We rent robots and tooling to laboratories, trade fairs and film crews. Customers now ask for a robot hand that moves like a person's, and whatever we hire out comes back knocked and worn.

1. A left hand with four fingers and a thumb, 15 driven axes; 200 a year.
2. Fingers bend at least 80° at the knuckle and 70° at the middle joint, and swing 15° to each side when open. The thumb swings through at least 55°.
3. Each fingertip presses with 8 N and the thumb tip with 12 N, anywhere in their range.
4. Flat hand to full fist within 3 s, lightly loaded.
5. If the supply is cut, it keeps hold of a 2 kg object.
6. At most 255 mm from its mounting face to the longest fingertip; palm at most 110 mm wide. Our arms have no room for a separate drive pack.
7. A counter stand that fits in a 100 mm circle. Hand and stand together weigh at most 935 g.
8. Supply 24 V DC, 60 W. Our leads fit a four-pin M8 plug to IEC 61076-2-104 and carry 24 V, ground and a CAN pair. The arm's stop circuit cuts the 24 V.
9. It comes off its stand with one small key. Our arms have ISO 9409-1-50-4-M6 flanges.
10. It holds glass bottles and painted tools without marking them.
11. 100,000 full grips between overhauls, indoors, dry, 10 to 35 °C, light dust.
12. Our bench can exchange a damaged digit as a unit, with hand tools and no bonding of parts.
13. This is a premium product; time out of service costs us more than the purchase.
14. The maker is a precision robotics firm with machining, sheet work, printing, finishing and electronics assembly, and suppliers for castings, forgings, mouldings, springs, gears and heat treatment.

# The design

**What a fingertip asks of the joints**

The pad presses about 18 mm beyond the tip joint. With segments of 43 and 33 mm, the longest finger has a lever of 94 mm at the knuckle, so 8 N asks 0.75 N·m. The thumb, with 38 and 25 mm, asks 12 N × 81 mm = 0.97 N·m. These torques, the length limit and holding without power decide the layout.

**Fifteen motors inside a palm**

Motors behind the wrist would need the drive pack that the arms can't take. Motors in the fingers would need leads across moving joints, and an 8 mm gearmotor is 34 mm long while the little finger's root segment is 29 mm. So all fifteen go in the palm, three to a digit.

Each motor drives a lead screw. In line, 17 mm of clearance below the knuckle, 34 mm of screw, 6.5 mm of bearing plate and 34 mm of motor add up to 91.5 mm. That runs through the room the thumb's drive needs. I fold the motor back beside its screw through a 1:1 spur pair, and the module's bearing plate ends 57.5 mm below the knuckle. The gear centres are 7.5 mm apart, which leaves 0.9 mm of wall between motor bore and slider bore.

The fingers stand at a pitch of 22.6 mm. Bearing plates 22.4 mm wide just fit side by side, and the palm becomes 97 mm wide.

**Two rods for one knuckle**

A knuckle must bend and swing. One motor for each movement is simple, but then a single rod does all the bending. Its shortest lever is 7.7 mm, at 90°, so at 69 N it gives 0.53 N·m, which is too little. Instead two rods stand 7.1 mm either side of the middle. Equal travel bends the finger and unequal travel swings it, and both motors share the bending: 2 × 69 N × 7.7 mm = 1.06 N·m.

The finger hinges on a 42CrMo4 yoke, which turns in a PTFE-lined bush in the drive housing. Post and housing are one piece.

**Curling the rest of the finger**

A tendon only pulls, so it needs a return spring and regular tensioning. A rigid third rod pushes and pulls. It passes through the yoke to a rocker in the root segment, and a link carries the motion to the middle joint. Bending the knuckle of a straight finger lowers this rod's upper pin by 8 mm, so the controller must move its slider along. On a wholly straight finger the rod's lever on the middle joint is 13.8 × 4.6/3.1 = 20 mm, against 4.35 mm at worst on the longest finger, so the controller cuts the current there to spare the link.

The fingertip has no motor. Two crossed links turn it by about 59° while the middle joint turns 80°. A small tension spring keeps the tip's pins on one flank.

**A screw that holds without current**

A ball screw would save motor force but could run back, and fifteen brakes have no room. A plain M3 screw of 0.8 mm lead has an efficiency of about 0.42. Below 0.5 it locks itself.

For a knuckle rod, 1.3 mN·m × 25 × 0.81 (gearbox) × 0.93 (gears) × 2π/0.8 mm × 0.42 (thread) × 0.86 (guide) = 69 N. The centre rod has a 64:1 gearbox of 0.73 and gets 160 N. Peak current gives about 1.4 times as much.

A grip pulls the screw against an F3-8M thrust bearing; a 618/3 ball bearing centres it and takes the push. The rod's ball joint hangs 8.5 mm beside the screw. The bronze slider is therefore 14 mm long, and its ends carry 160 × 8.5/14 = 97 N each.

**The thumb from the same parts**

The thumb has the segments of the index and ring fingers and the same drive module, so spares stay few. Its module hangs under the palm deck, turned 27° outward. It bends back 12° and carries more, so rocker, drive link, coupler and outer rods are its own.

**Metal, rubber and 200 a year**

Casting tools for shells needed 200 times a year don't pay, and housings with reamed bores would be machined anyway. Shells are milled from 6061 with walls of mostly 1.6 mm; the other aluminium pieces are of 7075. Finger segments split down the middle, so a cutter reaches their pockets. Flat links and eyes are laser-cut and reamed, pins and shafts turned. Shrouds and vent grille are sintered PA12, whose thin shapes need no tool.

Gripping faces are NBR, pressed in small moulds and bonded into recesses: 0.8 mm on the segments, 2.2 mm at the tips. A gap of mostly 0.5 mm between each segment cover and the metal edge round it clears the fillet that the ball mill leaves.

Motors, bearings, ball joints, knuckle bushes, plug, magnets, dowels and screws are bought.

**Leads that never flex**

As all motors sit in the palm, no wire crosses a finger joint. Five ribbons run from the main board to five driver boards. Motor Hall sensors count slider travel in steps of 0.8/(25 × 6) = 0.005 mm or finer, and a magnet on each slider lets a sensor strip check the count. The supply leads have a loop, so they plug in before the heel closes. Slots across the back let heat out.

**Assembly and exchange of a digit**

The finished finger goes into its housing's post and the drive follows from below. A straight key through each slider's foot draws in the ball socket. The module then stands on two slip-fit dowels and two screws.

To exchange a finger, the bench removes foot, back shell, heel, main board, the thumb's driver board and module, and the palm shell, then the finger module's screws from below. For the thumb, the palm shell stays on. Each slider is calibrated afterwards.

**Wrist and stand**

Screws from below would hold the hand, but need the stand turned over. A three-claw bayonet with 2° ramps draws tight in a 32° turn, and one M2 set screw locks it. The foot is 88 mm across.

**Check against the brief**

What must change below isn't yet in the model, and bars its release until it is.

- Axes and volume: met, 15 driven; processes suit 200 a year.
- Range: met, with 90° at the knuckle, 80° at the middle joint, ±20° sideways and 65° of thumb swing. Neighbouring fingers must move aside for each other, and the controller narrows the swing of bent digits.
- Tip force: to be tested. In plain bending the knuckles have 1.06 N·m for 0.75, and the thumb 1.3 for 0.97. The longest finger's middle joint has 160 N × 4.35 mm = 0.70 N·m for about 8 N × (51 + 0.74 × 18) mm = 0.51. With bend and spread together I estimate 68 N on a finger's worse rod, against 69 N rated. The thumb, bent back at full swing, needs about 90 N, which is peak current. A hot motor is cut back to 0.4 A, so how long it can press like that has to be worked out.
- Fist: met on paper; the longest travel of a centre slider, 14 mm on the thumb, takes 2.7 s at 5.2 mm/s; the outer sliders' 20 mm takes 1.5 s.
- Hold without power: to be tested. 20 N over four fingers is 5 N each, and the screws lock, but they may creep under vibration. Before release they must hold 2 kg on a shaking arm; a screw that creeps needs added friction, and the tip force must then be checked again.
- Size: met, 229 mm long and 97 mm wide.
- Stand: met, 88 mm. Standing loose with the weight centred, it would tip at a push of 10 N × 43 mm/243 mm = 1.8 N at the top fingertip. Three 4 mm pan-head screws through its base, just inside the rim, therefore hold it to the counter, which leaves holes there. They come in the box and go in before the hand is set on.
- Mass: missed. I estimate 1,045 g, 110 g too much. Shells, drive housings and stand must lose it; how much each can spare has to be worked out, and thinner walls dent sooner.
- Supply: met. The M8 plug's four pins take 24 V, ground and the CAN pair. Five driver boards at 0.55 A would draw 66 W, so each is limited to 0.47 A: 5 × 0.47 A × 24 V = 56.4 W. The main board adds at most 3.3 V × 0.6 A/0.85 = 2.3 W, which makes 58.7 W. In a lightly loaded fist a motor at 25,000 rpm and half its rated torque takes 0.27 A × 8.8 V = 2.4 W. Through a converter of 90%, a digit's three take about 8 W of their 11.3 W, so the fist keeps its time. Pressing at rest with peak current, they take 3 × 0.12 A = 0.36 A, so the tips keep their force.
- Mounting: release with one key met, though the lock screw's thread lock must be renewed. The arm flange is missed, as it needs an adapter that isn't part of this design. A plate with its own lock ring must be designed, at most 255 − 229.4 = 25.6 mm thick.
- Marking: to be tested; gripping faces are rubber, but the segments have bare metal beside them. If that touches a bottle, the covers must reach further round; the black NBR must be a non-staining grade.
- Life: to be tested, from 10 to 35 °C; how hot the motors get isn't worked out yet. The joints are open to dust. A centre screw's full push, 160 N/0.86 = 186 N, would be a lot for a ball bearing 7 mm across. In the opening direction the controller therefore gives a centre motor at most 0.25 A, half its rated current, which leaves 93 N. A knuckle's screw, on the same bearing, pushes with 69 N/0.86 = 80 N, and at peak current with 98 N/0.86 = 114 N. Its static rating is about 110 N, of which at most a quarter is allowed as pure thrust on so small and light a bearing, so all these pushes are too much on paper. Either the push currents must come down further or a second thrust bearing must go in. The life test must then show that the bearing stands what is left. Play at the pad is estimated at 1.3 mm in bend and 1.9 mm sideways. Resistance to knocks isn't shown: locked screws don't give way, so the blow that bends a rod or link has to be calculated.
- Digit exchange: met, though the strip-down is long and ends with a calibration. Its time out of service isn't known; it must be measured and put to the buyer.
- Cost: not costed. Fourteen rubber moulds and a special M3 × 0.8 tap weigh on it.

design.py (build123d, millimetres) builds the pieces and their assembly, and ends with product, the parts list, where each made piece names the folder of its shop programs. Its other words: bodies: what moves as one, the first standing still; joins: how the copies of a body hold; joints: a tree, each at 0 in the pose drawn; loops: pins that close a linkage; couples: gears, screws, belts and cables; springs: their two ends; cables: drawn only; order: each copy with the way it comes from, and how far; show: about six seconds of the product at work; yearly: how many are made in a year; spec: the ratings, loads, sizes and flows of such a product; drives: what moves each axis; tools: tool points with their payload; tolerances: datums, sizes and fits that matter, by piece. Part 1 of 3:

FILE: design.py
"""Five-digit dexterous robot hand, left, 15 driven axes, on its display foot."""
import functools
import math
from bisect import bisect
from itertools import combinations, groupby

from build123d import *


# ---- Digits. A digit's frame: origin in the knuckle, x across, y to the back, z toward the tip.
PITCH = 22.6
KNUCKLE_Y, KNUCKLE_Z = -0.8, 137.8
THUMB_AT, THUMB_YAW = (-23.4, -42.3, 59.5), 27
LENGTHS = {"standard": (38, 25), "long": (43, 33), "short": (29, 20)}  # root and middle segment
# size, then spread, knuckle bend and middle bend as the hand stands
DIGITS = {"index": ("standard", -14, 7, 0), "middle": ("long", -5, 1, 0), "ring": ("standard", 1, -3, 0),
          "little": ("short", 11, 4, 0), "thumb": ("standard", 28, 7, 9)}
FINGER_RANGE = ((-20, 20), (-3, 90), (0, 80))
# The controller keeps the digits off the shells and each other: past 30 of knuckle bend an outer finger swings inward by 8 at most, past 80 any finger by 4,
# and past 40 the thumb's swing narrows, to 12 either way at full bend
THUMB_RANGE = ((-32, 33), (-12, 60), (0, 80))
MIDDLE_Y, TIP_Y = -3, -10  # each joint's axis from the one before
EYE_X, EYE_Y, EYE_Z = 7.1, -11.2, 8.5
ANCHOR = (-6, -0.6)  # crossed link's pin on the root segment, from the middle joint
TIP_PIN = (6.9, -0.5)  # its pin in the tip block, from the tip joint
LEVER_PIN = (-4.5, 6.3)  # drive link's pin in the cheeks
CHEEK_PIN = (-9.6, 12.3)
# The rocker's link pin and rod pin from the eye shaft, and the coupler's tail. The thumb bends back further, so its rod pin starts higher
ROCKERS = {"finger": ((3.3, 10), (13.8, 2.1), 5), "thumb": ((4, 9.4), (12, 4.8), 7.5)}
EYE_TAIL = 7.3
BLADE_L, THUMB_ROD_L, CENTRE_ROD_L = 21.7, 25, 25  # cross pin to ball centre
SHAFT_D, PIN_D, PIVOT_D, CROSS_PIN_D, CROSS_BORE = 3, 2, 2.03, 1.5, 1.53
STEP_D, ROCKER_BORE = 2.5, 3.5  # eyes on the shouldered pins and on the eye shaft's collar
EYE_BORE, EYE_BUSH_L, EYE_BUSH_FLANGE, JOINT_BUSH_L = 4, 3.5, (5, 0.5), 2
SPRING_D, SPRING_WIRE, SPRING_PIN_D, SPRING_PIN = 3, 0.35, 1, (1.1, 3.6)  # the tip spring, and its pin in the cheeks
SHAFT_TAP, BOARD_TAP, SCREW_TAP = 5.2, 3.6, 4.4  # depths of tapped holes
RUN, PRESS = 0.03, 0.02  # taken off, or added to, a shaft
PIN_GRIP = 0.01  # taken off the seat of a bought pin that only its fit holds
COAT = 0.03  # taken off a slider's barrel for the hard anodising of its bore
SHEET, LINK_T = 1.2, 2
CHEEK_X, TIP_LINK_X, ROCKER_X = 1.05, 2.3, 1.55  # inner faces of the paired plates
ROCKER_ROOM = ROCKER_X + SHEET + 0.1
FAN_X, FAN_OUT, FAN_R = 3.55, 5.7, 11.9  # fan-shaped cheeks of the root segment
FAN_CROWN, CHEEK_RIM_R = (2.8, 1.1), 8.5  # how far in the fan's face begins to fall, and by how much; inner radius of the inner cheeks' rims
MIDDLE_LIP, ROOT_LIP = (-13.6, 6.7), (-8.9, -12.5)  # the two segments' edges at the front of the middle joint, which nearly meet when it is bent
# The shrouds over the push rods: toward the twin at the top and at the foot, outward, to the front, to the back, their length, and their peak over the cross pin
SHROUDS = {"finger": (6.2, 5.1, 2.9, 3.4, 1.4, 20, 2.8), "thumb": (5.1, 4.2, 3, 3.4, 3.4, 23, 2.3)}
FORK_X, EAR_X, NOTCH_X, EAR_R = 5.9, 6.4, 5, 2.85
SHAFT_HALF, EYE_SHAFT_HALF = 6.7, 8.7
KNUCKLE_SEAT, MIDDLE_SEAT, TIP_SEAT = EAR_X + JOINT_BUSH_L, 8, 7.4  # floors of the screws' counterbores
HEAD_D, HEAD_H, HEAD_BORE = 3.8, 0.6, 4.2  # wafer heads of the joint screws
COVER_GAP = 0.5  # round each rubber cover, clear of what the ball mill leaves at the foot of its recess
RUBBER, TIP_RUBBER, RIB_DEPTH, RIB_PITCH, RIB_GAP, RIB_LEAN = 0.8, 2.2, 0.35, 1.25, 0.55, 26
ROOT_BACK, MIDDLE_BACK, WAIST_AT = (7.2, 4.8), (6.6, 4.4), 0.58  # half widths of the bare back between the covers, at its ends and its waist, and where that lies
RIB_LOOPS, RIB_EYE, TIP_UNROLLED = 14, (0.3, 14.5), (54, 33)
TIP_BASE, TIP_SCREW_Z = 3.1, 7.4
TENON_W, TENON_T, TENON_Y, TENON_TOP = 9, 4, 6.6, 11
BLOCK_R, BLOCK_EDGE_R, BLOCK_SLOT = 10.9, 9.4, 3.6
# sections of the fingertip: z, half width, front, back
TIP_ROWS = [(1, 8.3, -4.4, 12.6), (5, 8.3, -4.7, 12.2), (10, 8.3, -4.8, 11.6), (14, 8.2, -4.4, 11), (18, 7.9, -3.5, 10.4), (21.5, 7.4, -2.1, 9.8),
            (24.5, 6.5, -0.3, 9.2), (26.8, 5.3, 1.6, 8.6), (28.4, 3.7, 3.5, 8), (29.3, 2, 5, 7.4), (29.6, 0.6, 5.9, 6.7)]

# ---- Knuckle and drive module, in the digit's frame
YOKE_BRIDGE = 5.4  # in the middle between its arms, where the centre rod passes
YOKE_IN, YOKE_OUT, YOKE_FRONT, YOKE_BACK, YOKE_HALF, YOKE_SHAFT, YOKE_FILLET, YOKE_TAP = 4.6, 6.35, 4.3, 7, 3.5, 6, 0.4, 5.5
POST_Y, POST_END, POST_NOSE, POST_FOOT, POST_BOSS_D = 9.7, 13.3, 5.9, 7.2, 9.8
BUSH_D, BUSH_L = 8, 6  # wrapped bush, ISO 3547
HOUSING_TOP, HOUSING_END, HOUSING_HALF, HOUSING_FRONT, HOUSING_BACK = -11.5, -51, 10.6, -5.5, 17.3
CHANNEL_HALF, CHANNEL_D, CHANNEL_FLOOR, SWING_ROOM = 3.9, 7, -43, -17
BACK_POCKETS = [((5.2, -45.5, 14, -15.5), 10.6), ((-1, -28, 14, -8), POST_END)]  # to lighten it: corners, and floor
WEB_T, THRUST_D, THRUST_T, WASHER_T = 3, 8, 3.5, 1  # thrust ball bearing F3-8M
RACE_D, RACE_T, RACE_INNER_D, RACE_OUTER_BORE, RACE_SEAT = 7, 2, 4.3, 5.7, 2.05  # deep groove ball bearing 618/3, ISO 15, and the depth of its seat
PLATE_RIM = 0.6  # beyond the housing, round the seats of those bearings
PLATE_T, DECK_T, GEAR_ROOM, HEAD_SUNK = WEB_T + THRUST_T, 5.5, 3.2, 1.8
PLATE_END = HOUSING_END - PLATE_T
LEAD_SCREWS = [(-EYE_X, -2), (EYE_X, -2), (0, 9.7)]
GEAR_MODULE, GEAR_TEETH, GEAR_W, GEAR_GAP, GEAR_HUB, HUB_D, HUB_ROOM = 0.3, 25, 2.5, 0.3, 2.2, 4.5, 0.05
GEAR_CENTRES, GEAR_LOW = GEAR_MODULE * GEAR_TEETH, -PLATE_T - GEAR_GAP - GEAR_W
MOTOR_ANGLES = (90, 90, 144)  # where each motor lies, seen from its screw
MOTORS = [(x + GEAR_CENTRES * math.cos(math.radians(a)), y + GEAR_CENTRES * math.sin(math.radians(a))) for (x, y), a in zip(LEAD_SCREWS, MOTOR_ANGLES)]
MOTOR_D, MOTOR_L, GEARBOX_L, MOTOR_SHAFT_D, SHAFT_FLAT, GLUE = 8, 22, 12, 2, 0.75, 0.03
MOTOR_PILOT_D, MOTOR_PILOT_L, NOSE_D, NOSE_PITCH, NOSE_L, MOTOR_FLATS = 5.5, 1.2, 5, 0.5, 4.2, 7
MOTOR_END = HOUSING_END + GEARBOX_L + MOTOR_L
LEAD_D, LEAD, LEAD_TOP, THREAD_START = 3, 0.8, -17, -0.5
COLLAR_D, COLLAR_T = 4.7, 1.8
SLIDER_D, SLIDER_REACH, SLIDER_LOW, SLIDER_HIGH, NUT_TOP, SLIDER_ARM, ARM_TOP, FOOT_W = 5, 8.5, -7.7, 6.3, 1.3, 3, -1, 4.8
BALL_D, SOCKET_D, SOCKET_LOW, STUD_TOP, MAGNET_D, MAGNET_T = 3.5, 5.4, -3.2, 4.2, 3, 1.5
KEYHOLE = (0, LEAD_SCREWS[2][1] - SLIDER_REACH)  # lets the centre slider's foot in, then takes the plate's spigot
MODULE_SCREWS, MODULE_DOWELS, DOWEL_OUT = [(0, -3.4), (3, 15.2)], [KEYHOLE, (6.3, 12.3)], 2.75
DRIVER_SIZE, DRIVER_HOLES, DRIVER_T = (19, 34), [(-3, 6), (-2.4, -4)], 1
DRIVER_AT = (0, HOUSING_BACK + 1.5, -37.5)
STRIP_SIZE, STRIP_HOLES, STRIP_T, STRIP_Z = (10.2, 21), [(-2.9, -8), (2.9, -8)], 0.8, -40.2

# ---- Palm. Sections: z, half width, front, back, corner radius, hollow between the knuckles
PALM_ROWS = [(31.5, 11, -5, 7.5, 7, 0), (33, 18, -7.6, 11.6, 9, 0), (34.5, 24, -9.5, 14.8, 10.5, 0), (36, 29.5, -11.3, 17.5, 11.5, 0), (38.5, 36, -14.3, 21.5, 13, 0), (42.5, 42, -17.6, 25, 14.8, 0),
             (47.5, 45.8, -20.1, 27.2, 15.3, 0), (54, 47.9, -21.5, 28.3, 15, 0), (61, 48.5, -22, 28.5, 14, 0), (68, 48.5, -21.8, 28.4, 14, 0), (80, 48.5, -21, 28, 14, 0),
             (97, 48.5, -20, 27.3, 13.5, 0), (109, 48.5, -19.8, 26.8, 13, 0), (116, 48.5, -19.9, 25.5, 12.5, 0.5), (123, 48.3, -20, 22, 12, 1.6),
             (130, 47.8, -19.8, 18.2, 11.5, 2.8), (136, 47, -19.5, 16.6, 11.5, 3.4), (142, 45.8, -19, 15.8, 11.5, 3.6), (149, 43.5, -19, 12.8, 11.5, 3.4)]
# The ball of the thumb: z, how far it stands out, the x of its two shoulders, and by how much and about which x the chin stands further out or the hood rolls in
BALL_ROWS = [(31.5, 5, -6, -6, 0, -18), (33, 12.5, -10, -10, 0, -20), (34.5, 17, -13, -13, 0, -22), (36, 20, -15, -13.5, 0, -24), (38.5, 22.8, -17.5, -12.5, 1, -25), (42.5, 24.4, -19.5, -9.6, 4.5, -26),
             (47.5, 24.4, -20, -8, 5.8, -26), (54, 23.5, -20, -7.8, 3.6, -26), (61, 23, -20, -7.5, 1.2, -25), (66, 21.8, -19, -7.3, -1, -21), (71, 19.3, -17, -7, -5, -18.5),
             (76, 15.5, -15.5, -6.8, -7, -17.5), (81, 12.2, -15, -7.2, -3.8, -17), (86, 7.7, -14.5, -7.8, -0.5, -17), (91, 2.6, -14.5, -8, 0, -17), (98, 0, -14.5, -8, 0, -17), (149, 0, -14.5, -8, 0, -17)]
HOOD_W = 34
SQUARER = [(31.5, 0), (80, 0), (88, 0), (96, 1.2), (104, 2.8), (112, 3), (149, 2.6)]  # z, and by how much the front corners are tighter, round the outer push rods
# its share of that height so far beyond a shoulder
BALL_FLANKS = [(-40, 0.02), (-30, 0.15), (-24, 0.32), (-18, 0.55), (-12, 0.79), (-6, 0.945), (0, 1), (3, 0.92), (6, 0.74), (10, 0.48), (15, 0.25), (23, 0.085), (33, 0.02), (43, 0), (70, 0)]
WALL, PAD_T, SEAM = 1.6, 0.9, 0.1
PAD_FROM = [(-50, 87), (-2, 87), (8, 66), (50, 66)]  # x, and the height from which the wall is thicker by the pad's recess
ROD_CORNER = (35, 106)  # x and height beyond which it is not, to leave the outermost rods their room
HEEL_Z = 61
SIDE_SEAM = [(6.2, 58), (6.2, 70), (6.1, 79), (5.1, 87), (4, 95), (5.4, 105), (8.7, 117), (6.4, 126), (2.2, 134)]
SCALLOP_R, SCALLOP_Z, PEAK_Z, RIM_Z, PAD_RIM = 13.6, 135.2, 126.9, 131.3, 1.4
HUMP_Z, HUMP_R, VALLEY_Z, VALLEY_R = 149, 11, 142, 3  # the arches over the knuckles, by their corners
SIDE_SCREWS = [(y, z) for y in (-4, 2.7, 9.4) for z in (65, 75)]
SIDE_SEAT, SIDE_FACE = 47.7, 46.6
UPPER_SCREW, TAB_X, TAB_ROOT, TAB_HALF = (5.9, 117), (45.3, 46.8), 9.4, 2.5
VENT_W, VENT_Z, VENT_H, VENT_SLOTS = 76, 103, 12.6, 30
VENT_SEAT, VENT_FACE = 25.3, 27
PANEL_W, PANEL_Z = 58, (68.5, 88.5)
OPENING_HALF, OPENING_TOP, OPENING_FLOOR, LIP_R = (12.2, 12.8, 14.4), -18.8, POST_END + 0.6, 2.2  # the thumb's opening in the thumb's frame: half widths at its floor, and at its top toward the palm and away from it
LIP_YAW, LIP_BACK = 13, [(9.4, 30), (7.1, HEEL_Z), (18.5, 79)]  # the lip is solid so far behind the thumb's knuckle, at each height
WRIST_Y, NECK_D, NECK_Z, NECK_FLOOR = 2, 37, 29, 32
NECK_ROWS = [(NECK_Z, NECK_D / 2, NECK_D / 2), (31, 19.3, 19.1), (32.5, 20.7, 19.6), (34, 23.2, 20), (36, 25, 20.5), (40, 25.5, 21.3), (46, 25.5, 22)]  # z, half width, half depth: it flares into the heel
PLUG_AT = (14, 27.5, 47.5)
HEEL_SCREWS = [(x, y) for x in (-40.5, 40.5) for y in (-0.7, 6)]
HEEL_SEAT, CHEEK_END, CHEEK_IN = 50.5, 58, 38
DECK_TOP = KNUCKLE_Z + PLATE_END
DECK_LOW = DECK_TOP - DECK_T
FINGER_X = [(k - 1.5) * PITCH for k in range(4)]
CARRIER_T, CARRIER_SCREW, WING_T, KEY_ENDS, KEY_W, KEY_H = 7, (-2.2, 14.8), 3, (-8, 1), 4.2, 1.2
# Boards, and the mouths of their plugs. The parts face the back shell, and a board's u runs toward -x
DRIVER_PLUGS = {"bus": (-2.5, -17), "strip": (5.7, -17), "left": (4.3, 17), "centre": (4.3, 8.2), "right": (-4.3, 12.6)}
STRIP_PLUG = (0, -4.8)
THUMB_DRIVER_AT = (28, 1, DECK_LOW - 2.2)
MAIN_SIZE, MAIN_T, MAIN_AT, MAIN_EAR = (82, 16), 1.2, (0, 20.3, 64), 3
MAIN_HOLES = [(u, DECK_LOW + DECK_T / 2 - MAIN_AT[2]) for u in (-19.3, 20.1)]
MAIN_PLUGS = {**{digit: (DRIVER_PLUGS["bus"][0] - x, 3) for digit, x in zip(DIGITS, FINGER_X)},
              "thumb": (-THUMB_DRIVER_AT[0] - DRIVER_PLUGS["bus"][0], -1.5), "supply": (DRIVER_PLUGS["bus"][0], 7.5)}
SUPPLY_TAB, RIBBON_NOTCH = (7.4, 17), (3.2, 4)  # half width, and the v at which each ends

# ---- Wrist coupling and foot
FLANGE_LOW, RING_TOP, RING_LOW, RING_D, LUG_D, LUG_W, LUG_T = 24.5, 21.5, 14, 34, 46, 9, 3.2
LUG_ROOT_R, LUG_EDGE_R = 2, 0.6
SPIGOT_D, CLAW_D, CLAW_W, CLAW_Z, CLAW_TURN = 24, 30, 7, (15.6, 18.5), 32
CLAW_ANGLES, LUG_ANGLES = (-55, 65, 185), range(-85, 275, 60)
FLANGE_SCREW_R, FOOT_SCREW_R = 14.6, 14.4
FLANGE_BORE, FLANGE_HOLLOW, PILOT_D = 12, (16, 10.5), 16
RAMP, RAMP_SPARE = 2, 2.5  # slope of the lip's underside, and how far it runs on past a claw
LOCK_OFFSET, LOCK_FLOOR, LOCK_L = 2.5, 10.3, 12  # the lock screw's line and the floor on which it bears, from the wrist's axis
FOOT_D, FOOT_RIM, FOOT_CONE_D, FOOT_CONE_Z, FOOT_BLEND, FOOT_TOP_D = 88, 8, 42, 9.4, 11, 33.4
FOOT_RELIEF_D, FOOT_RELIEF = 78, 2.5  # so that it stands on its rim
COUNTER_SCREW_R, COUNTER_BORE, COUNTER_HEAD, COUNTER_SEAT = 35, 4.5, 9, 7  # for three 4 mm pan-head screws into the counter

ADD, CUT, KEEP = Mode.ADD, Mode.SUBTRACT, Mode.INTERSECT


# ---------------------------------------------------------------- sketches and features
def face_of(edges):
    face = Face(Wire([e for e in edges if e]))
    return face if face.normal_at().Z > 0 else -face


def line(a, b):
    return Edge.make_line(a, b) if (b - a).length > 1e-6 else None


def outline(points):
    """A polygon through (u, v); a third number rounds that corner."""
    corners, at = [], [Vector(p[0], p[1]) for p in points]
    for k, p in enumerate(points):
        a, b = (at[k - 1] - at[k]).normalized(), (at[(k + 1) % len(at)] - at[k]).normalized()
        r, half = p[2] if len(p) > 2 else 0, math.acos(max(-1, min(1, a.dot(b)))) / 2
        back = r / math.tan(half)
        ends = at[k] + a * back, at[k] + b * back
        corners.append((*ends, Edge.make_three_point_arc(ends[0], at[k] + (a + b).normalized() * (r / math.sin(half) - r), ends[1]) if r else None))
    return face_of([e for k, c in enumerate(corners) for e in (line(corners[k - 1][1], c[0]), c[2])])


def belt(wheels):
    """The outline of a band laid anticlockwise round circles (u, v, r); a negative radius is a hollow, 0 a corner."""
    ways = []
    for (u, v, r), (u2, v2, r2) in zip(wheels, wheels[1:] + wheels[:1]):
        ways.append(math.atan2(v2 - v, u2 - u) - math.asin((r2 - r) / math.hypot(u2 - u, v2 - v)))
    on = lambda w, a: Vector(w[0] + w[2] * math.sin(a), w[1] - w[2] * math.cos(a))
    edges = []
    for k, w in enumerate(wheels):
        turn = math.copysign((math.copysign(1, w[2]) * (ways[k] - ways[k - 1])) % math.tau, w[2])
        if w[2]:
            edges.append(Edge.make_three_point_arc(on(w, ways[k - 1]), on(w, ways[k - 1] + turn / 2), on(w, ways[k])))
        edges.append(line(on(w, ways[k]), on(wheels[(k + 1) % len(wheels)], ways[k])))
    return face_of(edges)


def oblong(u0, v0, u1, v1, r=0):
    return outline([(u0, v0, r), (u1, v0, r), (u1, v1, r), (u0, v1, r)])


def grown(face, by):
    return face_of(face.outer_wire().offset_2d(by).edges()) if by else face


def disc(u, v, d):
    return Pos(u, v) * Face(Wire.make_circle(d / 2))


def side(sketch, x0, x1, mode=ADD):
    """Extrudes a sketch in (y, z) from x0 to x1."""
    extrude(Plane.YZ.offset(x0) * sketch, x1 - x0, dir=(1, 0, 0), mode=mode)


def front(sketch, y0, y1, mode=ADD):
    """Extrudes a sketch in (x, z) from y0 to y1."""
    extrude(Plane.XZ.offset(-y0) * sketch, y1 - y0, dir=(0, 1, 0), mode=mode)


def plan(sketch, z0, z1, mode=ADD):
    """Extrudes a sketch in (x, y) from z0 to z1."""
    extrude(Plane.XY.offset(z0) * sketch, z1 - z0, dir=(0, 0, 1), mode=mode)


def discs(points, d):
    return Sketch([disc(*p, d) for p in points])


def turned(profile, at=Plane.XZ, mode=ADD):
    """Revolves a profile (r, height) about the plane's upright axis."""
    revolve(at * outline(profile), Axis(at.origin, at.y_dir), mode=mode)


def polar(r, angle, about=(0, 0)):
    return about[0] + r * math.cos(math.radians(angle)), about[1] + r * math.sin(math.radians(angle))


def hexagon(across):
    return outline([polar(across / math.sqrt(3), 60 * k) for k in range(6)])


def smooth(rows, at):
    """The row at a height, on curves that pass through the given rows without overshooting them."""
    k = min(max(bisect([r[0] for r in rows], at) - 1, 0), len(rows) - 2)
    rate = lambda i: [(b - a) / (rows[i + 1][0] - rows[i][0]) for a, b in zip(rows[i], rows[i + 1])]
    slope = lambda i: [2 * p * q / (p + q) if p * q > 0 else 0 for p, q in zip(rate(max(i - 1, 0)), rate(min(i, len(rows) - 2)))]
    h = rows[k + 1][0] - rows[k][0]
    t = (at - rows[k][0]) / h
    return [(1 + 2 * t) * (1 - t) ** 2 * a + t * (1 - t) ** 2 * h * p + t * t * (3 - 2 * t) * b + t * t * (t - 1) * h * q for a, b, p, q in zip(rows[k], rows[k + 1], slope(k), slope(k + 1))]


def lofted(rings):
    """A smooth solid through closed, level rings of points."""
    return Solid.make_loft([Wire([Edge.make_spline([Vector(p) for p in ring], periodic=True, parameters=list(range(len(ring) + 1)))]) for ring in rings])


def limb(rows, inset=0, full=(3.5, 3.5)):
    """A finger's skin through rows (z, half width, front, back), or a surface so far beneath it."""
    rings = []
    for z, half, y0, y1 in rows:
        ring = []
        for k in range(28):
            c, s = -math.cos(k * math.tau / 28), -math.sin(k * math.tau / 28)
            r = (abs(c) ** full[s > 0] + abs(s) ** full[s > 0]) ** (-1 / full[s > 0])
            ring.append(((half - inset) * r * c, (y0 + y1) / 2 + ((y1 - y0) / 2 - inset) * r * s, z))
        rings.append(ring)
    return lofted(rings)


def evenly(rows, count=9):
    return [smooth(rows, rows[0][0] + (rows[-1][0] - rows[0][0]) * k / (count - 1)) for k in range(count)]


def mirrored(part):
    """The piece as drawn is the right one; the left is its mirror image."""
    with BuildPart() as left:
        add(mirror(part, Plane.YZ, mode=Mode.PRIVATE), clean=False)
    return left.part


# ---------------------------------------------------------------- root segment
@functools.cache
def root_skin(size, inset=0):
    length = LENGTHS[size][0]
    return limb(evenly([(-5, 9.2, -15.7, 6.6), (8, 9.2, -15.7, 6.3), (0.55 * length + 2, 8.3, -15.5, 5.1), (length - 6, 8.9, -15.6, 4.3), (length + 2, 8.9, -15.7, 4)]), inset)


def bare_back(length, end, waist, gap):
    """The waisted strip of metal between a segment's two covers."""
    return outline([(-2, -10), (end + gap, -10), (end + gap, 0.15 * length, 12), (waist + gap - 0.2, WAIST_AT * length, 8), (end + gap, length, 12), (end + gap, 60), (-2, 60)])


@functools.cache
def root_recess(size, gap=0):
    """The room of the rubber cover, and all outside it."""
    length, y = LENGTHS[size][0], MIDDLE_Y
    with BuildPart() as recess:
        side(grown(outline([(-19, 7.6), (-6.1, 7.6), (-6.1, 4.7, 1.4), (9, 4.7), (9, length - 2.6), (y + 3.2, length - 2.6, 1), (y + 1.6, length - 4.2, 2),
                            (y - 1.2, length - 4.2, 2), (y - 7.2, length - 11.2, 2), (y - 10, length - 11.5, 3), (y - 12.2, length + ROOT_LIP[1] - 0.6), (-19, length + ROOT_LIP[1] - 0.6)]), -gap), -1, 12)
        side(grown(outline([(-20, 6), (-6.1, 6), (-6.1, 13.2, 3), (-20, 13.2)]), gap), NOTCH_X - 0.7 - gap, 13, CUT)
        front(bare_back(length, *ROOT_BACK, gap / 2), -2, 10, CUT)
        add(root_skin(size, RUBBER), mode=CUT)
    return recess.part


def fan(y, z):
    """The fan-shaped cheek about the middle joint, crowned toward its rim."""
    at = lambda r, angle: polar(r, angle, (y, z))
    with BuildPart() as cheek:
        turned([(0, FAN_X), (FAN_R, FAN_X), (FAN_R, FAN_OUT - FAN_CROWN[1], 0.9), (FAN_R - FAN_CROWN[0], FAN_OUT, 3), (0, FAN_OUT)], Plane((0, y, z), x_dir=(0, 1, 0), z_dir=(0, 0, -1)))
        side(belt([(y, z, 4.3), (*at(FAN_R + 3, 164), 0), (*at(FAN_R + 5, 205), 0), (*at(FAN_R + 3, 245), 0), (y + 4.3, z - 6, 0)]), 0, 12, KEEP)
    return cheek.part


@functools.cache
def make_root_half(size="standard", hand="right"):
    if hand == "left":
        return mirrored(make_root_half(size, "right"))
    length, y = LENGTHS[size][0], MIDDLE_Y
    anchor = (y + ANCHOR[0], length + ANCHOR[1])
    with BuildPart() as saddle:  # takes the middle segment's lip when the joint is bent
        front(outline([(-1, length + ROOT_LIP[1] + 0.05), (4.6, length + ROOT_LIP[1] + 0.05, 5), (8.3, length - 10), (-1, length - 10)]), -18, 0)
        side(outline([(y - 6.1, length - 9), (y + ROOT_LIP[0] - 0.7, length + ROOT_LIP[1] - 1), (-18, length + ROOT_LIP[1] - 1), (-18, length - 9)]), -2, 12, KEEP)
    with BuildPart() as half:
        add(root_skin(size))
        side(outline([(-18, 6.7), (-13.9, 6.7, 1), (-13, 5.7, 1), (-7, 5.7, 1), (-7, -3.2, 5), (4.6, -3.2, 4.5), (4.6, 5.3), (9, 5.3), (9, length - 1.5), (y + 3, length - 1.5),
                      (y + 1.8, length - 3.3, 2.5), (y - 1.5, length - 3.5, 2), (y - 7.3, length - 10.5, 1.6), (y - 10.3, length - 10.8, 3), (y - 12.5, length + ROOT_LIP[1]), (-18, length + ROOT_LIP[1])]), 0, 12, KEEP)
        add(saddle.part, mode=CUT)
        add(root_recess(size), mode=CUT)
        side(outline([(-19, 4), (-7, 4), (-7, 12.6, 2.4), (-19, 12.6)]), NOTCH_X, 12, CUT)  # notch for the rod's eye
        side(outline([(-9, -5), (8, -5), (8, 7.3), (2, 7.3), (2, 5.3), (-9, 5.3)]), -1, EAR_X, CUT)  # room for the yoke and the post's boss
        add(fan(y, length))
        side(outline([(-13.9, 3), (5.1, 3), (5.1, 11), (3.3, 15), (2.5, length - 4), (2.5, length + 1), (-13.9, length + 1)]), -1, ROCKER_ROOM, CUT)
        side(outline([(-13.9, 14, 2), (3.5, 14, 2), (3.1, length - 8), (2.4, length - 4), (2.4, length + 1), (-13.9, length + 1)]), -1, FAN_X, CUT)
        if length > 32:
            side(oblong(-10.5, 15.5, 0.5, length - 13, 2.2), 0, 6.3, CUT)  # lightening pocket
        side(disc(EYE_Y, EYE_Z, SHAFT_D), -1, 12, CUT)
        side(discs([(0, 0), (y, length)], HEAD_BORE), -1, 12, CUT)  # seats of the bushes
        side(disc(*anchor, 2), 0, 7, CUT)
        side(disc(*anchor, HEAD_BORE), FAN_OUT - HEAD_H, FAN_OUT + 0.01, CUT)
    return half.part


@functools.cache
def make_root_cover(size="standard", hand="right"):
    if hand == "left":
        return mirrored(make_root_cover(size, "right"))
    with BuildPart() as cover:
        add(root_skin(size))
        add(root_recess(size, COVER_GAP), mode=KEEP)
        side(oblong(-25, -10, 15, 60), -5, SEAM / 2, CUT)
    return cover.part


# ---------------------------------------------------------------- middle segment
@functools.cache
def middle_skin(size, inset=0):
    length = LENGTHS[size][1]
    return limb(evenly([(-5, 8.8, -13.2, 7.1), (3, 8.8, -13.4, 6.7), (9, 8.5, -13.7, 5.7), (0.6 * length + 3, 8.1, -13.8, 3.9), (length + 5, 8.3, -14.7, 2.5)]), inset)


@functools.cache
def middle_recess(size, gap=0):
    length = LENGTHS[size][1]
    with BuildPart() as recess:
        side(grown(outline([(-18, MIDDLE_LIP[1] + 0.7), (MIDDLE_LIP[0], MIDDLE_LIP[1] + 0.7), (-4.6, 2.5, 2), (0.3, 3.9, 3), (3.6, 2.4, 2), (9, 2.4), (9, length + 1.8), (TIP_Y + 3.8, length + 1.8, 0.8),
                            (TIP_Y + 3.8, length - 4.2, 3.4), (TIP_Y - 3.6, length - 4.8, 3), (-18, length - 4.8)]), -gap), -1, 12)
        front(bare_back(length, *MIDDLE_BACK, gap / 2), -4, 10, CUT)
        add(middle_skin(size, RUBBER), mode=CUT)
    return recess.part


def crowned(grow, y=0, z=0):
    """The drum from which the tip block is cut."""
    with BuildPart() as drum:
        turned([(0, -FAN_OUT - grow), (BLOCK_EDGE_R + grow, -FAN_OUT - grow), (BLOCK_R + grow, -BLOCK_SLOT), (BLOCK_R + grow, BLOCK_SLOT), (BLOCK_EDGE_R + grow, FAN_OUT + grow), (0, FAN_OUT + grow)],
               Plane((0, y, z), x_dir=(0, -1, 0), z_dir=(0, 0, 1)))
    return drum.part


@functools.cache
def make_middle_half(size="standard", hand="right"):
    if hand == "left":
        return mirrored(make_middle_half(size, "right"))
    length = LENGTHS[size][1]
    with BuildPart() as block_room:
        add(crowned(FORK_X - FAN_OUT, TIP_Y, length))
        side(outline([(-22, length - 3.9), (TIP_Y + 1, length - 4.2, 3), (TIP_Y + 8.8, length - 7.6, 1.5), (3, length - 5), (3, length + 12), (-22, length + 12)]), -1, 12, KEEP)
    with BuildPart() as half:
        add(middle_skin(size))
        side(belt([(9, -1.2, 0), (9, length + 2.8, 0), (TIP_Y, length, EAR_R), (TIP_Y - EAR_R - 1.1, length - 2.6, -1.1), (-18, length - 3.7, 0), (-18, MIDDLE_LIP[1], 0),
                   (*MIDDLE_LIP, 0), (-4.4, 0, -1.5), (0, 0, EAR_R), (3.2, -1.2, 0)]), SEAM / 2, 12, KEEP)
        add(middle_recess(size), mode=CUT)
        side(belt([(-FAN_R - 0.4, -5, 0), (4.6, -5, 0), (4.6, 1, 0), (1, 10.8, 1.6), (-0.2, 0, FAN_R + 0.3)]), -1, FORK_X, CUT)  # room for the fan-shaped cheeks
        add(block_room.part, mode=CUT)
        side(outline([(-7.3, 6), (0, -3), (5.4, -3), (5.4, 2.5), (2.3, 0.6 * length + 3), (0.8, length + 4), (-7.3, length + 4)]), -1, BLOCK_SLOT, CUT)  # way of the crossed links
        side(outline([(-9, 4), (0, 4), (0, CHEEK_PIN[1] + 2.6, 2), (-12.2, CHEEK_PIN[1] + 2.6, 2), (-12.2, 9, 2)]), -1, CHEEK_X + SHEET, CUT)  # seat of the cheek
        if length > 30:
            side(oblong(-11, 16.5, -0.5, length - 8.5, 2.2), -1, FORK_X, CUT)  # lightening pocket
        side(disc(*CHEEK_PIN, PIN_D), 0, 5.8, CUT)
        for at, seat in (((0, 0), MIDDLE_SEAT), ((TIP_Y, length), TIP_SEAT)):
            side(disc(*at, SHAFT_D), 0, SHAFT_HALF, CUT)
            side(disc(*at, 1.7), 0, 12, CUT)
            side(disc(*at, HEAD_BORE), seat, 12, CUT)
    return half.part


@functools.cache
def make_middle_cover(size="standard", hand="right"):
    if hand == "left":
        return mirrored(make_middle_cover(size, "right"))
    with BuildPart() as cover:
        add(middle_skin(size))
        add(middle_recess(size, COVER_GAP), mode=KEEP)
        side(oblong(-25, -10, 15, 60), -5, SEAM / 2, CUT)
    return cover.part


# ---------------------------------------------------------------- fingertip
@functools.cache
def tip_skin(inset=0):
    """Under the skin the end draws back by the inset too."""
    end = TIP_ROWS[-1][0]
    rows = []
    for z, half, y0, y1 in TIP_ROWS:
        fx, fy = 1 - inset / TIP_ROWS[0][1], 1 - 2 * inset / (TIP_ROWS[0][3] - TIP_ROWS[0][2])
        middle = (y0 + y1) / 2
        rows.append((z * (1 - 1.3 * inset / end), half * fx, middle + (y0 - middle) * fy, middle + (y1 - middle) * fy))
    return limb(rows, full=(2.6, 3.2))


@functools.cache
def tip_recess():
    with BuildPart() as recess:
        side(outline([(-8, TIP_BASE + 1.2), (5, TIP_BASE + 1.2, 2.2), (3.5, 21.5, 1.2), (4.4, 22.6, 1.2), (5.6, 31), (-8, 31)]), -11, 11)
        add(tip_skin(TIP_RUBBER), mode=CUT)
    return recess.part


@functools.cache
def tip_grooves():
    """Nested loops, as on a fingerprint: vees that follow the skin, laid out on it as if it were unrolled."""
    skin, (girth, height), grooves = tip_skin().faces().sort_by(SortBy.AREA)[-1], TIP_UNROLLED, []
    for k in range(RIB_LOOPS):
        r, steps = 0.7 + k * RIB_PITCH, 8 + k
        loop = [(r, -1.3 * i) for i in range(20, 0, -1)] + [polar(r, 180 * i / steps) for i in range(steps + 1)] + [(-r, -1.3 * i) for i in range(1, 21)]
        loop = [(Pos(*RIB_EYE) * Rot(0, 0, RIB_LEAN) * Pos(p)).position for p in loop]
        for inside, run in groupby(loop, lambda p: abs(p.X) < 0.305 * girth and 1 < p.Y < 0.96 * height):
            spots = [((0.25 + p.X / girth) % 1, p.Y / height) for p in run]
            if inside and len(spots) > 3:
                way, vees = Edge.make_spline([skin.position_at(*uv) for uv in spots]), []
                for i in range(17):
                    up = skin.normal_at(at := way @ (i / 16))
                    across = up.cross(way % (i / 16)) * RIB_GAP * 0.8
                    vees.append([at - up * RIB_DEPTH, at + up * RIB_DEPTH * 0.6 + across, at + up * RIB_DEPTH * 0.6 - across])
                rails = [Edge.make_spline(list(rail), parameters=list(range(17))) for rail in zip(*vees)]
                flanks = [Face.make_surface_from_curves(rails[i - 1], rails[i]) for i in range(3)]
                grooves.append(Solid(Shell(flanks + [Face(Wire.make_polygon(vees[i])) for i in (0, -1)])))
    return grooves


def make_tip_pad():
    with BuildPart() as pad:
        add(tip_skin())
        add(tip_recess(), mode=KEEP)
        add(tip_grooves(), mode=CUT, clean=False)
    return pad.part


def tenon(grow=0):
    return belt([((TENON_W - TENON_T) / 2 * s, TENON_Y, TENON_T / 2 + grow) for s in (1, -1)])


def make_tip_shell():
    with BuildPart() as nail:
        front(oblong(-6.1, 12.5, 6.1, 36, 4.2), 7.9, 15)
        add(tip_skin(0.35), mode=CUT)
    with BuildPart() as shell:
        add(tip_skin())
        plan(oblong(-12, -8, 12, 16), 0, TIP_BASE, CUT)
        add(tip_recess(), mode=CUT)
        add(nail.part, mode=CUT)
        plan(tenon(0.03), 0, TENON_TOP + 0.3, CUT)
        turned([(0, TENON_Y), (1, TENON_Y), (1, 11), (3, 13), (0, 13)], Plane.XY.offset(TIP_SCREW_Z), CUT)  # M2, countersunk
    return shell.part


def make_tip_block():
    with BuildPart() as block:
        add(crowned(0))
        side(belt([(-3.7, TIP_BASE, 0), (0, 0, 3.7), (9, -7, 0), (12, -7, 0), (12, TIP_BASE, 0)]), -8, 8, KEEP)
        plan(tenon(), TIP_BASE, TENON_TOP)
        side(outline([(0.4, -9), (13, -9), (13, -2.6), (9.8, -2.6), (9.8, 2.1, 1.6), (3, 2.1, 1.6), (2.1, -1.5)]), -BLOCK_SLOT, BLOCK_SLOT, CUT)  # slot for the crossed links
        front(oblong(-1.6, -6, 1.6, -1.4), -5, 4, CUT)
        side(disc(0, 0, SHAFT_D), -8, 8, CUT)
        side(disc(*TIP_PIN, PIN_D - PIN_GRIP), -8, 8, CUT)
    return block.part


# ---------------------------------------------------------------- links, drawn flat with their first pin in the origin
def flat_link(sketch, holes, thickness):
    with BuildPart() as link:
        plan(sketch, 0, thickness)
        for at, d in holes:
            plan(disc(*at, d), 0, thickness, CUT)
    return link.part


def tip_link_length(size):
    return math.dist(ANCHOR, (TIP_Y + TIP_PIN[0], LENGTHS[size][1] + TIP_PIN[1]))


def kind_of(name):
    return "thumb" if name == "thumb" else "finger"


def drive_link_length(size):
    """size may also be "thumb"."""
    link_pin, root = ROCKERS[kind_of(size)][0], LENGTHS.get(size, LENGTHS["standard"])[0]
    return math.dist((EYE_Y + link_pin[0], EYE_Z + link_pin[1]), (MIDDLE_Y + LEVER_PIN[0], root + LEVER_PIN[1]))


def make_tip_link(size="standard"):
    """Bowed to pass the tip joint's shaft"""
    length = tip_link_length(size)
    shape = belt([(0, 0, 2), (length - 6.5, -0.9, 1.7), (length, 0, 2.15), (length - 7, 6.6, -6.4)])
    return flat_link(shape, [((0, 0), CROSS_BORE), ((length, 0), PIVOT_D)], SHEET)


def make_drive_link(size="standard"):
    """Its belly fills the slot between the inner cheeks, and the hollow behind it takes the middle segment's lip."""
    length = drive_link_length(size)
    return flat_link(belt([(0, 0, 2.4), (length, 0, 2.4), (length - 6, 5.15, -3), (length - 12, 1.8, 2.3)]), [((0, 0), STEP_D), ((length, 0), STEP_D)], LINK_T)


def make_rocker_plate(kind="finger"):
    """Hollow between hub and rod pin, where the centre rod passes when the knuckle is bent"""
    link_pin, rod_pin, _ = ROCKERS[kind]
    shape = belt([(0, 0, 2.6), (6.4, rod_pin[1] / 2 - 2, -3), (*rod_pin, 2.15), (*link_pin, 2.2)])
    return flat_link(shape, [((0, 0), ROCKER_BORE), (link_pin, PIN_D), (rod_pin, PIN_D)], SHEET)


def step_pin_profile(gap):
    """Half the section of a pin whose ends are pressed into two plates, up to its shoulders."""
    end, middle = (PIN_D + PRESS) / 2, (STEP_D - RUN) / 2
    half = [(middle, gap), (end, gap), (end, gap + SHEET - 0.15), (end - 0.15, gap + SHEET), (0, gap + SHEET)]
    return [(r, -z) for r, z in half[::-1]] + half


def make_step_pin(gap):
    with BuildPart() as pin:
        turned(step_pin_profile(gap))
    return pin.part


@functools.cache
def make_cheek(hand="right"):
    """Its rim closes the joint in front of the crossed link. It is hollowed behind the spring's pin, where the coils are wider than the gap between the cheeks"""
    if hand == "left":
        return mirrored(make_cheek("right"))
    shape = belt([(0, 0, 5.2), (-0.9, 6.5, -1.2), (*LEVER_PIN, 2.3), (*CHEEK_PIN, 2.3), (-11.5, 7.6, -1.6), (0, 0, FAN_R), (*polar(FAN_R - 1.49, 213), 1.5)])
    with BuildPart() as cheek:
        side(shape, CHEEK_X, FAN_X - 0.1)
        for step in (belt([(0, 0, CHEEK_RIM_R), (CHEEK_RIM_R, 20, 0), (-CHEEK_RIM_R, 20, 0)]), oblong(-15, 6.2, 0, 20)):
            side(step, CHEEK_X + SHEET, FAN_X, CUT)
        for at, d in (((0, 0), SHAFT_D), (LEVER_PIN, PIN_D), (CHEEK_PIN, PIN_D), (SPRING_PIN, SPRING_PIN_D)):
            side(disc(*at, d), 0, FAN_X, CUT)
    return cheek.part


# ---------------------------------------------------------------- eyes and push rods
TONGUE, EYE_T, FORK_GAP, FORK_DEPTH, WAIST = 1.4, 3, 1.6, 2.6, (1.6, 2.4)
ROD_HALF, ROD_EDGE_R, CENTRE_ROD_HALF = (1.9, 2), 1.2, 1.5


def hinged_eye(r, bore, tail, neck):
    """A ring on a pin along x, whose flat tail takes a cross pin along y."""
    half = EYE_T / 2
    with BuildPart() as eye:
        side(belt([(0, 0, r), (-TONGUE / 2 - 1.1, -neck, -1.1), (-TONGUE / 2, -tail - half, 0), (TONGUE / 2, -tail - half, 0), (TONGUE / 2 + 1.1, -neck, -1.1)]), -half, half)
        side(disc(0, 0, bore), -half, half, CUT)
        front(disc(0, -tail, CROSS_BORE), -2, 2, CUT)
    return eye.part


def make_rod_eye():
    return hinged_eye(3.1, EYE_BORE, EYE_TAIL, 5.2)


def make_rod_coupler(kind="finger"):
    """The thumb's long shank is bent sideways when the thumb is spread, so it widens from the fork to the ring as that moment grows"""
    tail = ROCKERS[kind][2]
    return hinged_eye(2.3, STEP_D, tail, max(2.9, tail - 1.8))


def bush(d, length, flange=0, t=0):
    """For a shaft of SHAFT_D; its seat is pressed into a bore of d, and its flange lies below z = 0."""
    bore, seat = SHAFT_D / 2, (d + PRESS) / 2
    with BuildPart() as part:
        turned([(bore, -t), *([(flange / 2, -t), (flange / 2, 0)] if flange else []), (seat, 0), (seat, length - 0.2), (seat - 0.2, length), (bore, length)])
    return part.part


def make_eye_bush():
    return bush(EYE_BORE, EYE_BUSH_L - EYE_BUSH_FLANGE[1], *EYE_BUSH_FLANGE)


def make_joint_bush():
    return bush(HEAD_BORE, JOINT_BUSH_L)


def push_rod(length, waisted=False):
    """Forked at its cross pin in the origin, and tapped M2 for the ball stud. The centre rod is waisted, to pass the yoke's arms, the eye shaft and the housing"""
    end, half, r = STUD_TOP - length, ROD_HALF[1], CENTRE_ROD_HALF if waisted else ROD_HALF[0]
    both = lambda edge: outline(edge + [(-u, *rest) for u, *rest in edge[::-1]])
    with BuildPart() as rod:
        if waisted:
            front(both([(r, 0), (r, -1.5), (WAIST[0] / 2, -4.6, 3), (WAIST[0] / 2, end + 8, 1.6), (r, end + 6.4), (r, end)]), -half, half)
            front(disc(0, 0, 2 * r), -half, half)
            side(both([(half, 3), (half, -3.4), (WAIST[1] / 2, -6, 3), (WAIST[1] / 2, end + 8.4, 3), (half, end + 6), (half, end)]), -3, 3, KEEP)
        else:
            plan(oblong(-r, -half, r, half, ROD_EDGE_R), end, r)
            front(belt([(0, 0, r), (-r - 0.5, end - 1, 0), (r + 0.5, end - 1, 0)]), -3, 3, KEEP)
        side(oblong(-FORK_GAP / 2, -FORK_DEPTH, FORK_GAP / 2, 5), -10, 10, CUT)
        front(disc(0, 0, CROSS_PIN_D - PIN_GRIP), -3, 3, CUT)
        plan(disc(0, 0, 2), end, end + 5.5, CUT)
    return rod.part


def make_finger_rod():
    return push_rod(BLADE_L)


def make_thumb_rod():
    return push_rod(THUMB_ROD_L)


def make_centre_rod():
    return push_rod(CENTRE_ROD_L, waisted=True)


@functools.cache
def make_shroud(kind="finger", hand="right"):
    """A curved blade bonded over the front and the outer side of a push rod. With its twin it closes the knuckle."""
    if hand == "left":
        return mirrored(make_shroud(kind, "right"))
    (inner, foot, outer, ahead, back, length, peak), (x, y) = SHROUDS[kind], (v + 0.05 for v in ROD_HALF)
    with BuildPart() as shroud:
        plan(outline([(-inner, 0.4 - ahead, 0.4), (-2.2, -ahead, 12), (1, -ahead, 3), (outer, outer - 1 - ahead, 3), (outer, back, 0.4), (x, back), (x, -y, ROD_EDGE_R), (-x, -y, ROD_EDGE_R), (-x, -0.4),
                      (-x - 1, -0.4), (-x - 1, 1.2 - ahead, 0.8), (-inner, 1.4 - ahead, 0.4)]), -length, 3)
        front(outline([(-inner - 0.1, peak - 3, 1), (-foot, -length, 1), (outer + 0.1, -length, 1), (outer + 0.1, 0.2, 1.5), (-1.2, peak, 2.5)]), -5, 5, KEEP)
        side(outline([(-2.2, 4), (-0.9, -1.5, 1), (5, -5.5), (5, 4)]), -8, 8, CUT)  # the eye's tail swings here
    return shroud.part


# ---------------------------------------------------------------- shafts and knuckle
def shaft_half(steps):
    """From the end inward: a lead-in, then (diameter, from the middle) for each step."""
    (d, end), ends = steps[0], [at for _, at in steps[1:]] + [0]
    return [(d - 0.4, end), *(p for k, (size, at) in enumerate(steps) for p in ((size, at - 0.2 * (k == 0 or size - steps[k - 1][0] < 0.1)), (size, ends[k])))]


JOINT_SHAFT = [(SHAFT_D - RUN, SHAFT_HALF)]

# the eye bushes run on its ends, the root halves are pressed on up to its collar, and the rocker runs on that
EYE_SHAFT = [(SHAFT_D - RUN, EYE_SHAFT_HALF), (SHAFT_D + PRESS, NOTCH_X), (ROCKER_BORE - RUN, ROCKER_ROOM)]


def make_shaft(steps):
    """Alike at both ends, which are tapped M1.6."""
    half, end = [(d / 2, z) for d, z in shaft_half(steps)[:-1]], steps[0][1]
    with BuildPart() as shaft:
        turned([(0, -end), *((r, -z) for r, z in half), *half[::-1], (0, end)])
        for s in (-1, 1):
            plan(disc(0, 0, 1.6), *sorted((s * end, s * (end - SHAFT_TAP))), CUT)
    return shaft.part


YOKE_END, TRUNNION_END = POST_END + 0.05, KNUCKLE_SEAT + 0.05


def make_yoke():
    r = (YOKE_SHAFT - RUN) / 2
    with BuildPart() as yoke:
        side(belt([(0, 0, 2.8), (YOKE_FRONT, -YOKE_HALF, 0), (YOKE_BACK, -YOKE_HALF, 0), (YOKE_BACK, YOKE_HALF, 0), (YOKE_FRONT, YOKE_HALF, 0)]), -YOKE_OUT, YOKE_OUT)
        side(disc(0, 0, SHAFT_D - RUN), -TRUNNION_END, TRUNNION_END)
        plan(outline([(-YOKE_IN, -6), (YOKE_IN, -6), (YOKE_IN, YOKE_FRONT, 2), (2.2, YOKE_BRIDGE, 2), (-2.2, YOKE_BRIDGE, 2), (-YOKE_IN, YOKE_FRONT, 2)]), -5, 5, CUT)
        front(outline([(-YOKE_IN, -1.4), (YOKE_IN, -1.4), (YOKE_IN + 1, -3.7), (-YOKE_IN - 1, -3.7)]), -5, YOKE_FRONT, CUT)  # flared, for the centre rod of a spread digit
        turned([(0, YOKE_BRIDGE), (YOKE_HALF - 0.05, YOKE_BRIDGE), (YOKE_HALF - 0.05, YOKE_BACK), (r, YOKE_BACK, YOKE_FILLET), (r, YOKE_END - 0.3), (r - 0.3, YOKE_END), (0, YOKE_END)], Plane.XY)
        side(disc(0, 0, 1.6), -9, 9, CUT)
        front(disc(0, 0, 2.5), YOKE_END - YOKE_TAP, YOKE_END, CUT)
    return yoke.part


def tip_pin_at(size, middle):
    """The tip block's pin, seen from the middle joint in the middle segment."""
    anchor, length = in_plane(Rot(-middle, 0, 0), ANCHOR), LENGTHS[size][1]
    return meeting(anchor, tip_link_length(size), (TIP_Y, length), math.hypot(*TIP_PIN), -1)


def spring_length(digit):
    """To the middle of the wire in each loop, which lies on the far side of its pin."""
    size, *_, middle = DIGITS[digit]
    return round(math.dist(SPRING_PIN, tip_pin_at(size, middle)) + (SPRING_PIN_D + PIN_D) / 2 + SPRING_WIRE, 2)


def make_tip_spring(digit):
    """Hooked round the cheeks' pin and the tip's pin, it keeps every pin from the slider to the tip on the flank that bears in a grip"""
    length, r = spring_length(digit), (SPRING_D - SPRING_WIRE) / 2
    loops = belt([(0, r, r), (0, length - r, r)])
    with BuildPart() as spring:
        front(grown(loops, SPRING_WIRE / 2 - 0.02), -SPRING_WIRE / 2, SPRING_WIRE / 2)
        front(grown(loops, 0.02 - SPRING_WIRE / 2), -1, 1, CUT)
        add(sleeve(SPRING_D, SPRING_D - 2 * SPRING_WIRE, 2 * r, length - 2 * r))
    return spring.part


# ---------------------------------------------------------------- drive module
def module_outline(corner=((-6.5, HOUSING_BACK, 1), (-HOUSING_HALF, 11.5, 2)), rim=0):
    """corner: the one where the centre motor stands."""
    half = HOUSING_HALF + rim
    return outline([(-half, HOUSING_FRONT - rim, 1), (half, HOUSING_FRONT - rim, 1), (half, 11.5, 2), (5.6, HOUSING_BACK, 0.6), *corner])


DRIVER_BOSSES = [(DRIVER_AT[0] - u, DRIVER_AT[2] + v) for u, v in DRIVER_HOLES]


def make_drive_housing():
    """One piece with the post in which the yoke turns. It is lowered over the sliders, so every bore and slot is open below."""
    (_, cy), slot, top = LEAD_SCREWS[2], SLIDER_ARM / 2 + 0.05, HOUSING_TOP
    flank = [(HOUSING_HALF, top - 1), (HOUSING_HALF, top), (POST_FOOT, top, 2.1), polar(POST_NOSE, 5)]
    with BuildPart() as housing:
        front(outline(flank + [(-u, *rest) for u, *rest in flank[::-1]]), POST_Y, POST_END)
        front(disc(0, 0, 2 * POST_NOSE), POST_Y, POST_END)
        front(disc(0, 0, POST_BOSS_D), YOKE_BACK + 0.05, POST_Y)
        plan(module_outline(), top - 2, POST_NOSE + 1, KEEP)
        plan(module_outline(), HOUSING_END, top)
        front(discs(DRIVER_BOSSES, 4), HOUSING_BACK - 1, DRIVER_AT[1])
        front(disc(0, 0, BUSH_D), 0, 15, CUT)
        plan(discs(LEAD_SCREWS[:2], SLIDER_D), HOUSING_END, top, CUT)
        plan(disc(0, cy, SLIDER_D), HOUSING_END, top - 1, CUT)
        plan(disc(*KEYHOLE, SLIDER_D), HOUSING_END, CHANNEL_FLOOR, CUT)
        plan(discs(MOTORS, MOTOR_D + 0.2), HOUSING_END, MOTOR_END + 1.5, CUT)
        plan(belt([(-CHANNEL_HALF, -7, 0), (CHANNEL_HALF, -7, 0), (CHANNEL_HALF - 2.1, -0.5, 2.1), (*KEYHOLE, CHANNEL_D / 2), (-CHANNEL_HALF + 2.1, -0.5, 2.1)]), CHANNEL_FLOOR, top, CUT)
        front(oblong(-5.4, SWING_ROOM - 0.6, 5.4, top + 3, 2.1), -7, 5, CUT)  # the centre rod swings here
        side(oblong(-7, SWING_ROOM - 1, -3.6, top + 1), -12, 12, CUT)  # and the eyes here
        side(oblong(POST_END + 1.5, top - 2, 20, top + 1), -12, 12, CUT)  # clears the heel under the thumb
        for corner, floor in BACK_POCKETS:
            front(oblong(*corner, 2.1), floor, HOUSING_BACK, CUT)
        for x, y in LEAD_SCREWS[:2]:
            plan(oblong(x - slot, -7, x + slot, y), HOUSING_END, top, CUT)
        front(oblong(-slot, HOUSING_END - 3, slot, SWING_ROOM - 1.2, slot - 0.01), KEYHOLE[1], cy, CUT)
        plan(discs(MODULE_SCREWS, 2.5), HOUSING_END, HOUSING_END + 7.3, CUT)
        plan(disc(*MODULE_DOWELS[1], PIN_D), HOUSING_END, HOUSING_END + DOWEL_OUT + 1, CUT)
        front(discs(DRIVER_BOSSES, 1.6), DRIVER_AT[1] - BOARD_TAP, DRIVER_AT[1], CUT)
        front(discs([(u, STRIP_Z + v) for u, v in STRIP_HOLES], 1.6), HOUSING_FRONT, HOUSING_FRONT + BOARD_TAP, CUT)
    return housing.part


def make_bearing_plate():
    """A grip draws each lead screw up against its thrust bearing under the web; the ball bearing in the web takes its push and its tooth load."""
    web, seat = HOUSING_END - WEB_T, HOUSING_END - RACE_SEAT
    with BuildPart() as plate:
        plan(module_outline([(-HOUSING_HALF - PLATE_RIM, HOUSING_BACK, 4.5)], PLATE_RIM), PLATE_END, HOUSING_END)
        plan(disc(*KEYHOLE, SLIDER_D - RUN), HOUSING_END, HOUSING_END + DOWEL_OUT)
        plan(discs(LEAD_SCREWS, THRUST_D + 0.4), PLATE_END, web, CUT)  # the washers float, as the ball bearing centres the screw
        for x, y in LEAD_SCREWS[:2]:
            plan(oblong(x - math.copysign(2.6, x), y + 2.6, 2 * x, -8), PLATE_END, web, CUT)
        plan(discs(LEAD_SCREWS, RACE_D), seat, HOUSING_END, CUT)
        plan(discs(LEAD_SCREWS, RACE_OUTER_BORE - 0.2), seat - 0.15, seat, CUT)  # clears the inner ring
        plan(discs(LEAD_SCREWS, LEAD_D + 0.3), web, seat, CUT)
        plan(discs(MOTORS, MOTOR_PILOT_D), HOUSING_END - MOTOR_PILOT_L - 0.1, HOUSING_END, CUT)  # centres each gearhead on the bore of its pinion's hub
        plan(discs(MOTORS, NOSE_D), HOUSING_END - NOSE_L - 0.8, HOUSING_END, CUT)
        plan(discs(MOTORS, HUB_D), PLATE_END, HOUSING_END, CUT)  # a hub runs clear here until the tooth load has taken up its gearhead's own play
        plan(discs(MODULE_SCREWS, 2.7), PLATE_END, HOUSING_END, CUT)
        plan(discs(MODULE_DOWELS, PIN_D), PLATE_END, HOUSING_END + DOWEL_OUT, CUT)
    return plate.part


SCREW_BOSS_D = 5.6


def make_lead_screw():
    """z = 0 is the plate's top: gear, shoulder for the thrust bearing and journal below, M3 x 0.8 above."""
    top, r = LEAD_TOP - HOUSING_END, LEAD_D / 2
    with BuildPart() as screw:
        plan(gear_outline(), GEAR_LOW, GEAR_LOW + GEAR_W)
        turned([(0, GEAR_LOW), (SCREW_BOSS_D / 2, GEAR_LOW), (SCREW_BOSS_D / 2, -PLATE_T), (r, -PLATE_T), (r, top - 0.4), (r - 0.4, top), (0, top)])
    return screw.part


def make_screw_collar():
    """Run down onto the ball bearing's inner ring until the screw has no end play, and bonded."""
    return sleeve(COLLAR_D, LEAD_D, 0, COLLAR_T)


GEAR_BACKLASH = 0.04


def gear_outline():
    pitch = GEAR_MODULE * GEAR_TEETH / 2
    base, tip, root = pitch * math.cos(math.radians(20)), pitch + GEAR_MODULE, pitch - 1.25 * GEAR_MODULE
    involute = lambda r: math.degrees(math.tan(a := math.acos(min(base / r, 1))) - a)
    half = lambda r: 90 / GEAR_TEETH - math.degrees(GEAR_BACKLASH / 2 / pitch) + involute(pitch) - involute(r)
    edges = []
    for k in range(GEAR_TEETH):
        at = lambda r, s, n=0: Vector(polar(r, (k + n) * 360 / GEAR_TEETH + s * half(r)))
        edges += [line(at(root, -1), at(base, -1)), Edge.make_three_point_arc(at(base, -1), at(pitch, -1), at(tip, -1)), line(at(tip, -1), at(tip, 1)),
                  Edge.make_three_point_arc(at(tip, 1), at(pitch, 1), at(base, 1)), line(at(base, 1), at(root, 1)), line(at(root, 1), at(root, -1, 1))]
    return face_of(edges)


def flatted(grow=0):
    """The section of a gearbox's shaft."""
    r, flat = MOTOR_SHAFT_D / 2 + grow, SHAFT_FLAT + grow
    ends = [Vector(flat, s * math.sqrt(r * r - flat * flat)) for s in (1, -1)]
    return face_of([Edge.make_three_point_arc(ends[0], Vector(-r, 0), ends[1]), line(*ends[::-1])])


def make_motor_pinion():
    """It slips over the flat of the gearbox's shaft, and is bonded there."""
    r, top = (HUB_D - HUB_ROOM) / 2, GEAR_W + GEAR_HUB
    with BuildPart() as gear:
        plan(gear_outline(), 0, GEAR_W)
        turned([(0, GEAR_W), (r, GEAR_W), (r, top - 0.3), (r - 0.3, top), (0, top)])
        plan(flatted(GLUE / 2), 0, top, CUT)
    return gear.part


def make_slider():
    """The nut on the z axis; z = 0 is level with the ball that its foot carries."""
    half, foot, r = SLIDER_ARM / 2, (0, -SLIDER_REACH), (SLIDER_D - RUN - COAT) / 2
    with BuildPart() as slider:
        turned([(0, SLIDER_LOW), (r, SLIDER_LOW), (r, SLIDER_HIGH - 0.4), (r - 0.4, SLIDER_HIGH), (0, SLIDER_HIGH)])
        plan(oblong(-half, -SLIDER_REACH + SOCKET_D / 2 + 0.2, half, 0), SLIDER_LOW, ARM_TOP)
        plan(oblong(-half, -SLIDER_REACH, half, 0), SLIDER_LOW, SOCKET_LOW)
        plan(disc(*foot, FOOT_W), SLIDER_LOW - MAGNET_T, SOCKET_LOW)
        plan(discs([(s * (half + 0.52), -2.55) for s in (-1, 1)], 1.6), SLIDER_LOW, ARM_TOP, CUT)  # reliefs, so that the arm clears its slot
        plan(discs([(0, 0), foot], LEAD_D), SLIDER_LOW, NUT_TOP, CUT)
        plan(disc(0, 0, LEAD_D + 0.2), NUT_TOP, SLIDER_HIGH, CUT)
        plan(disc(*foot, MAGNET_D + 0.05), SLIDER_LOW - MAGNET_T, SLIDER_LOW, CUT)
    return slider.part
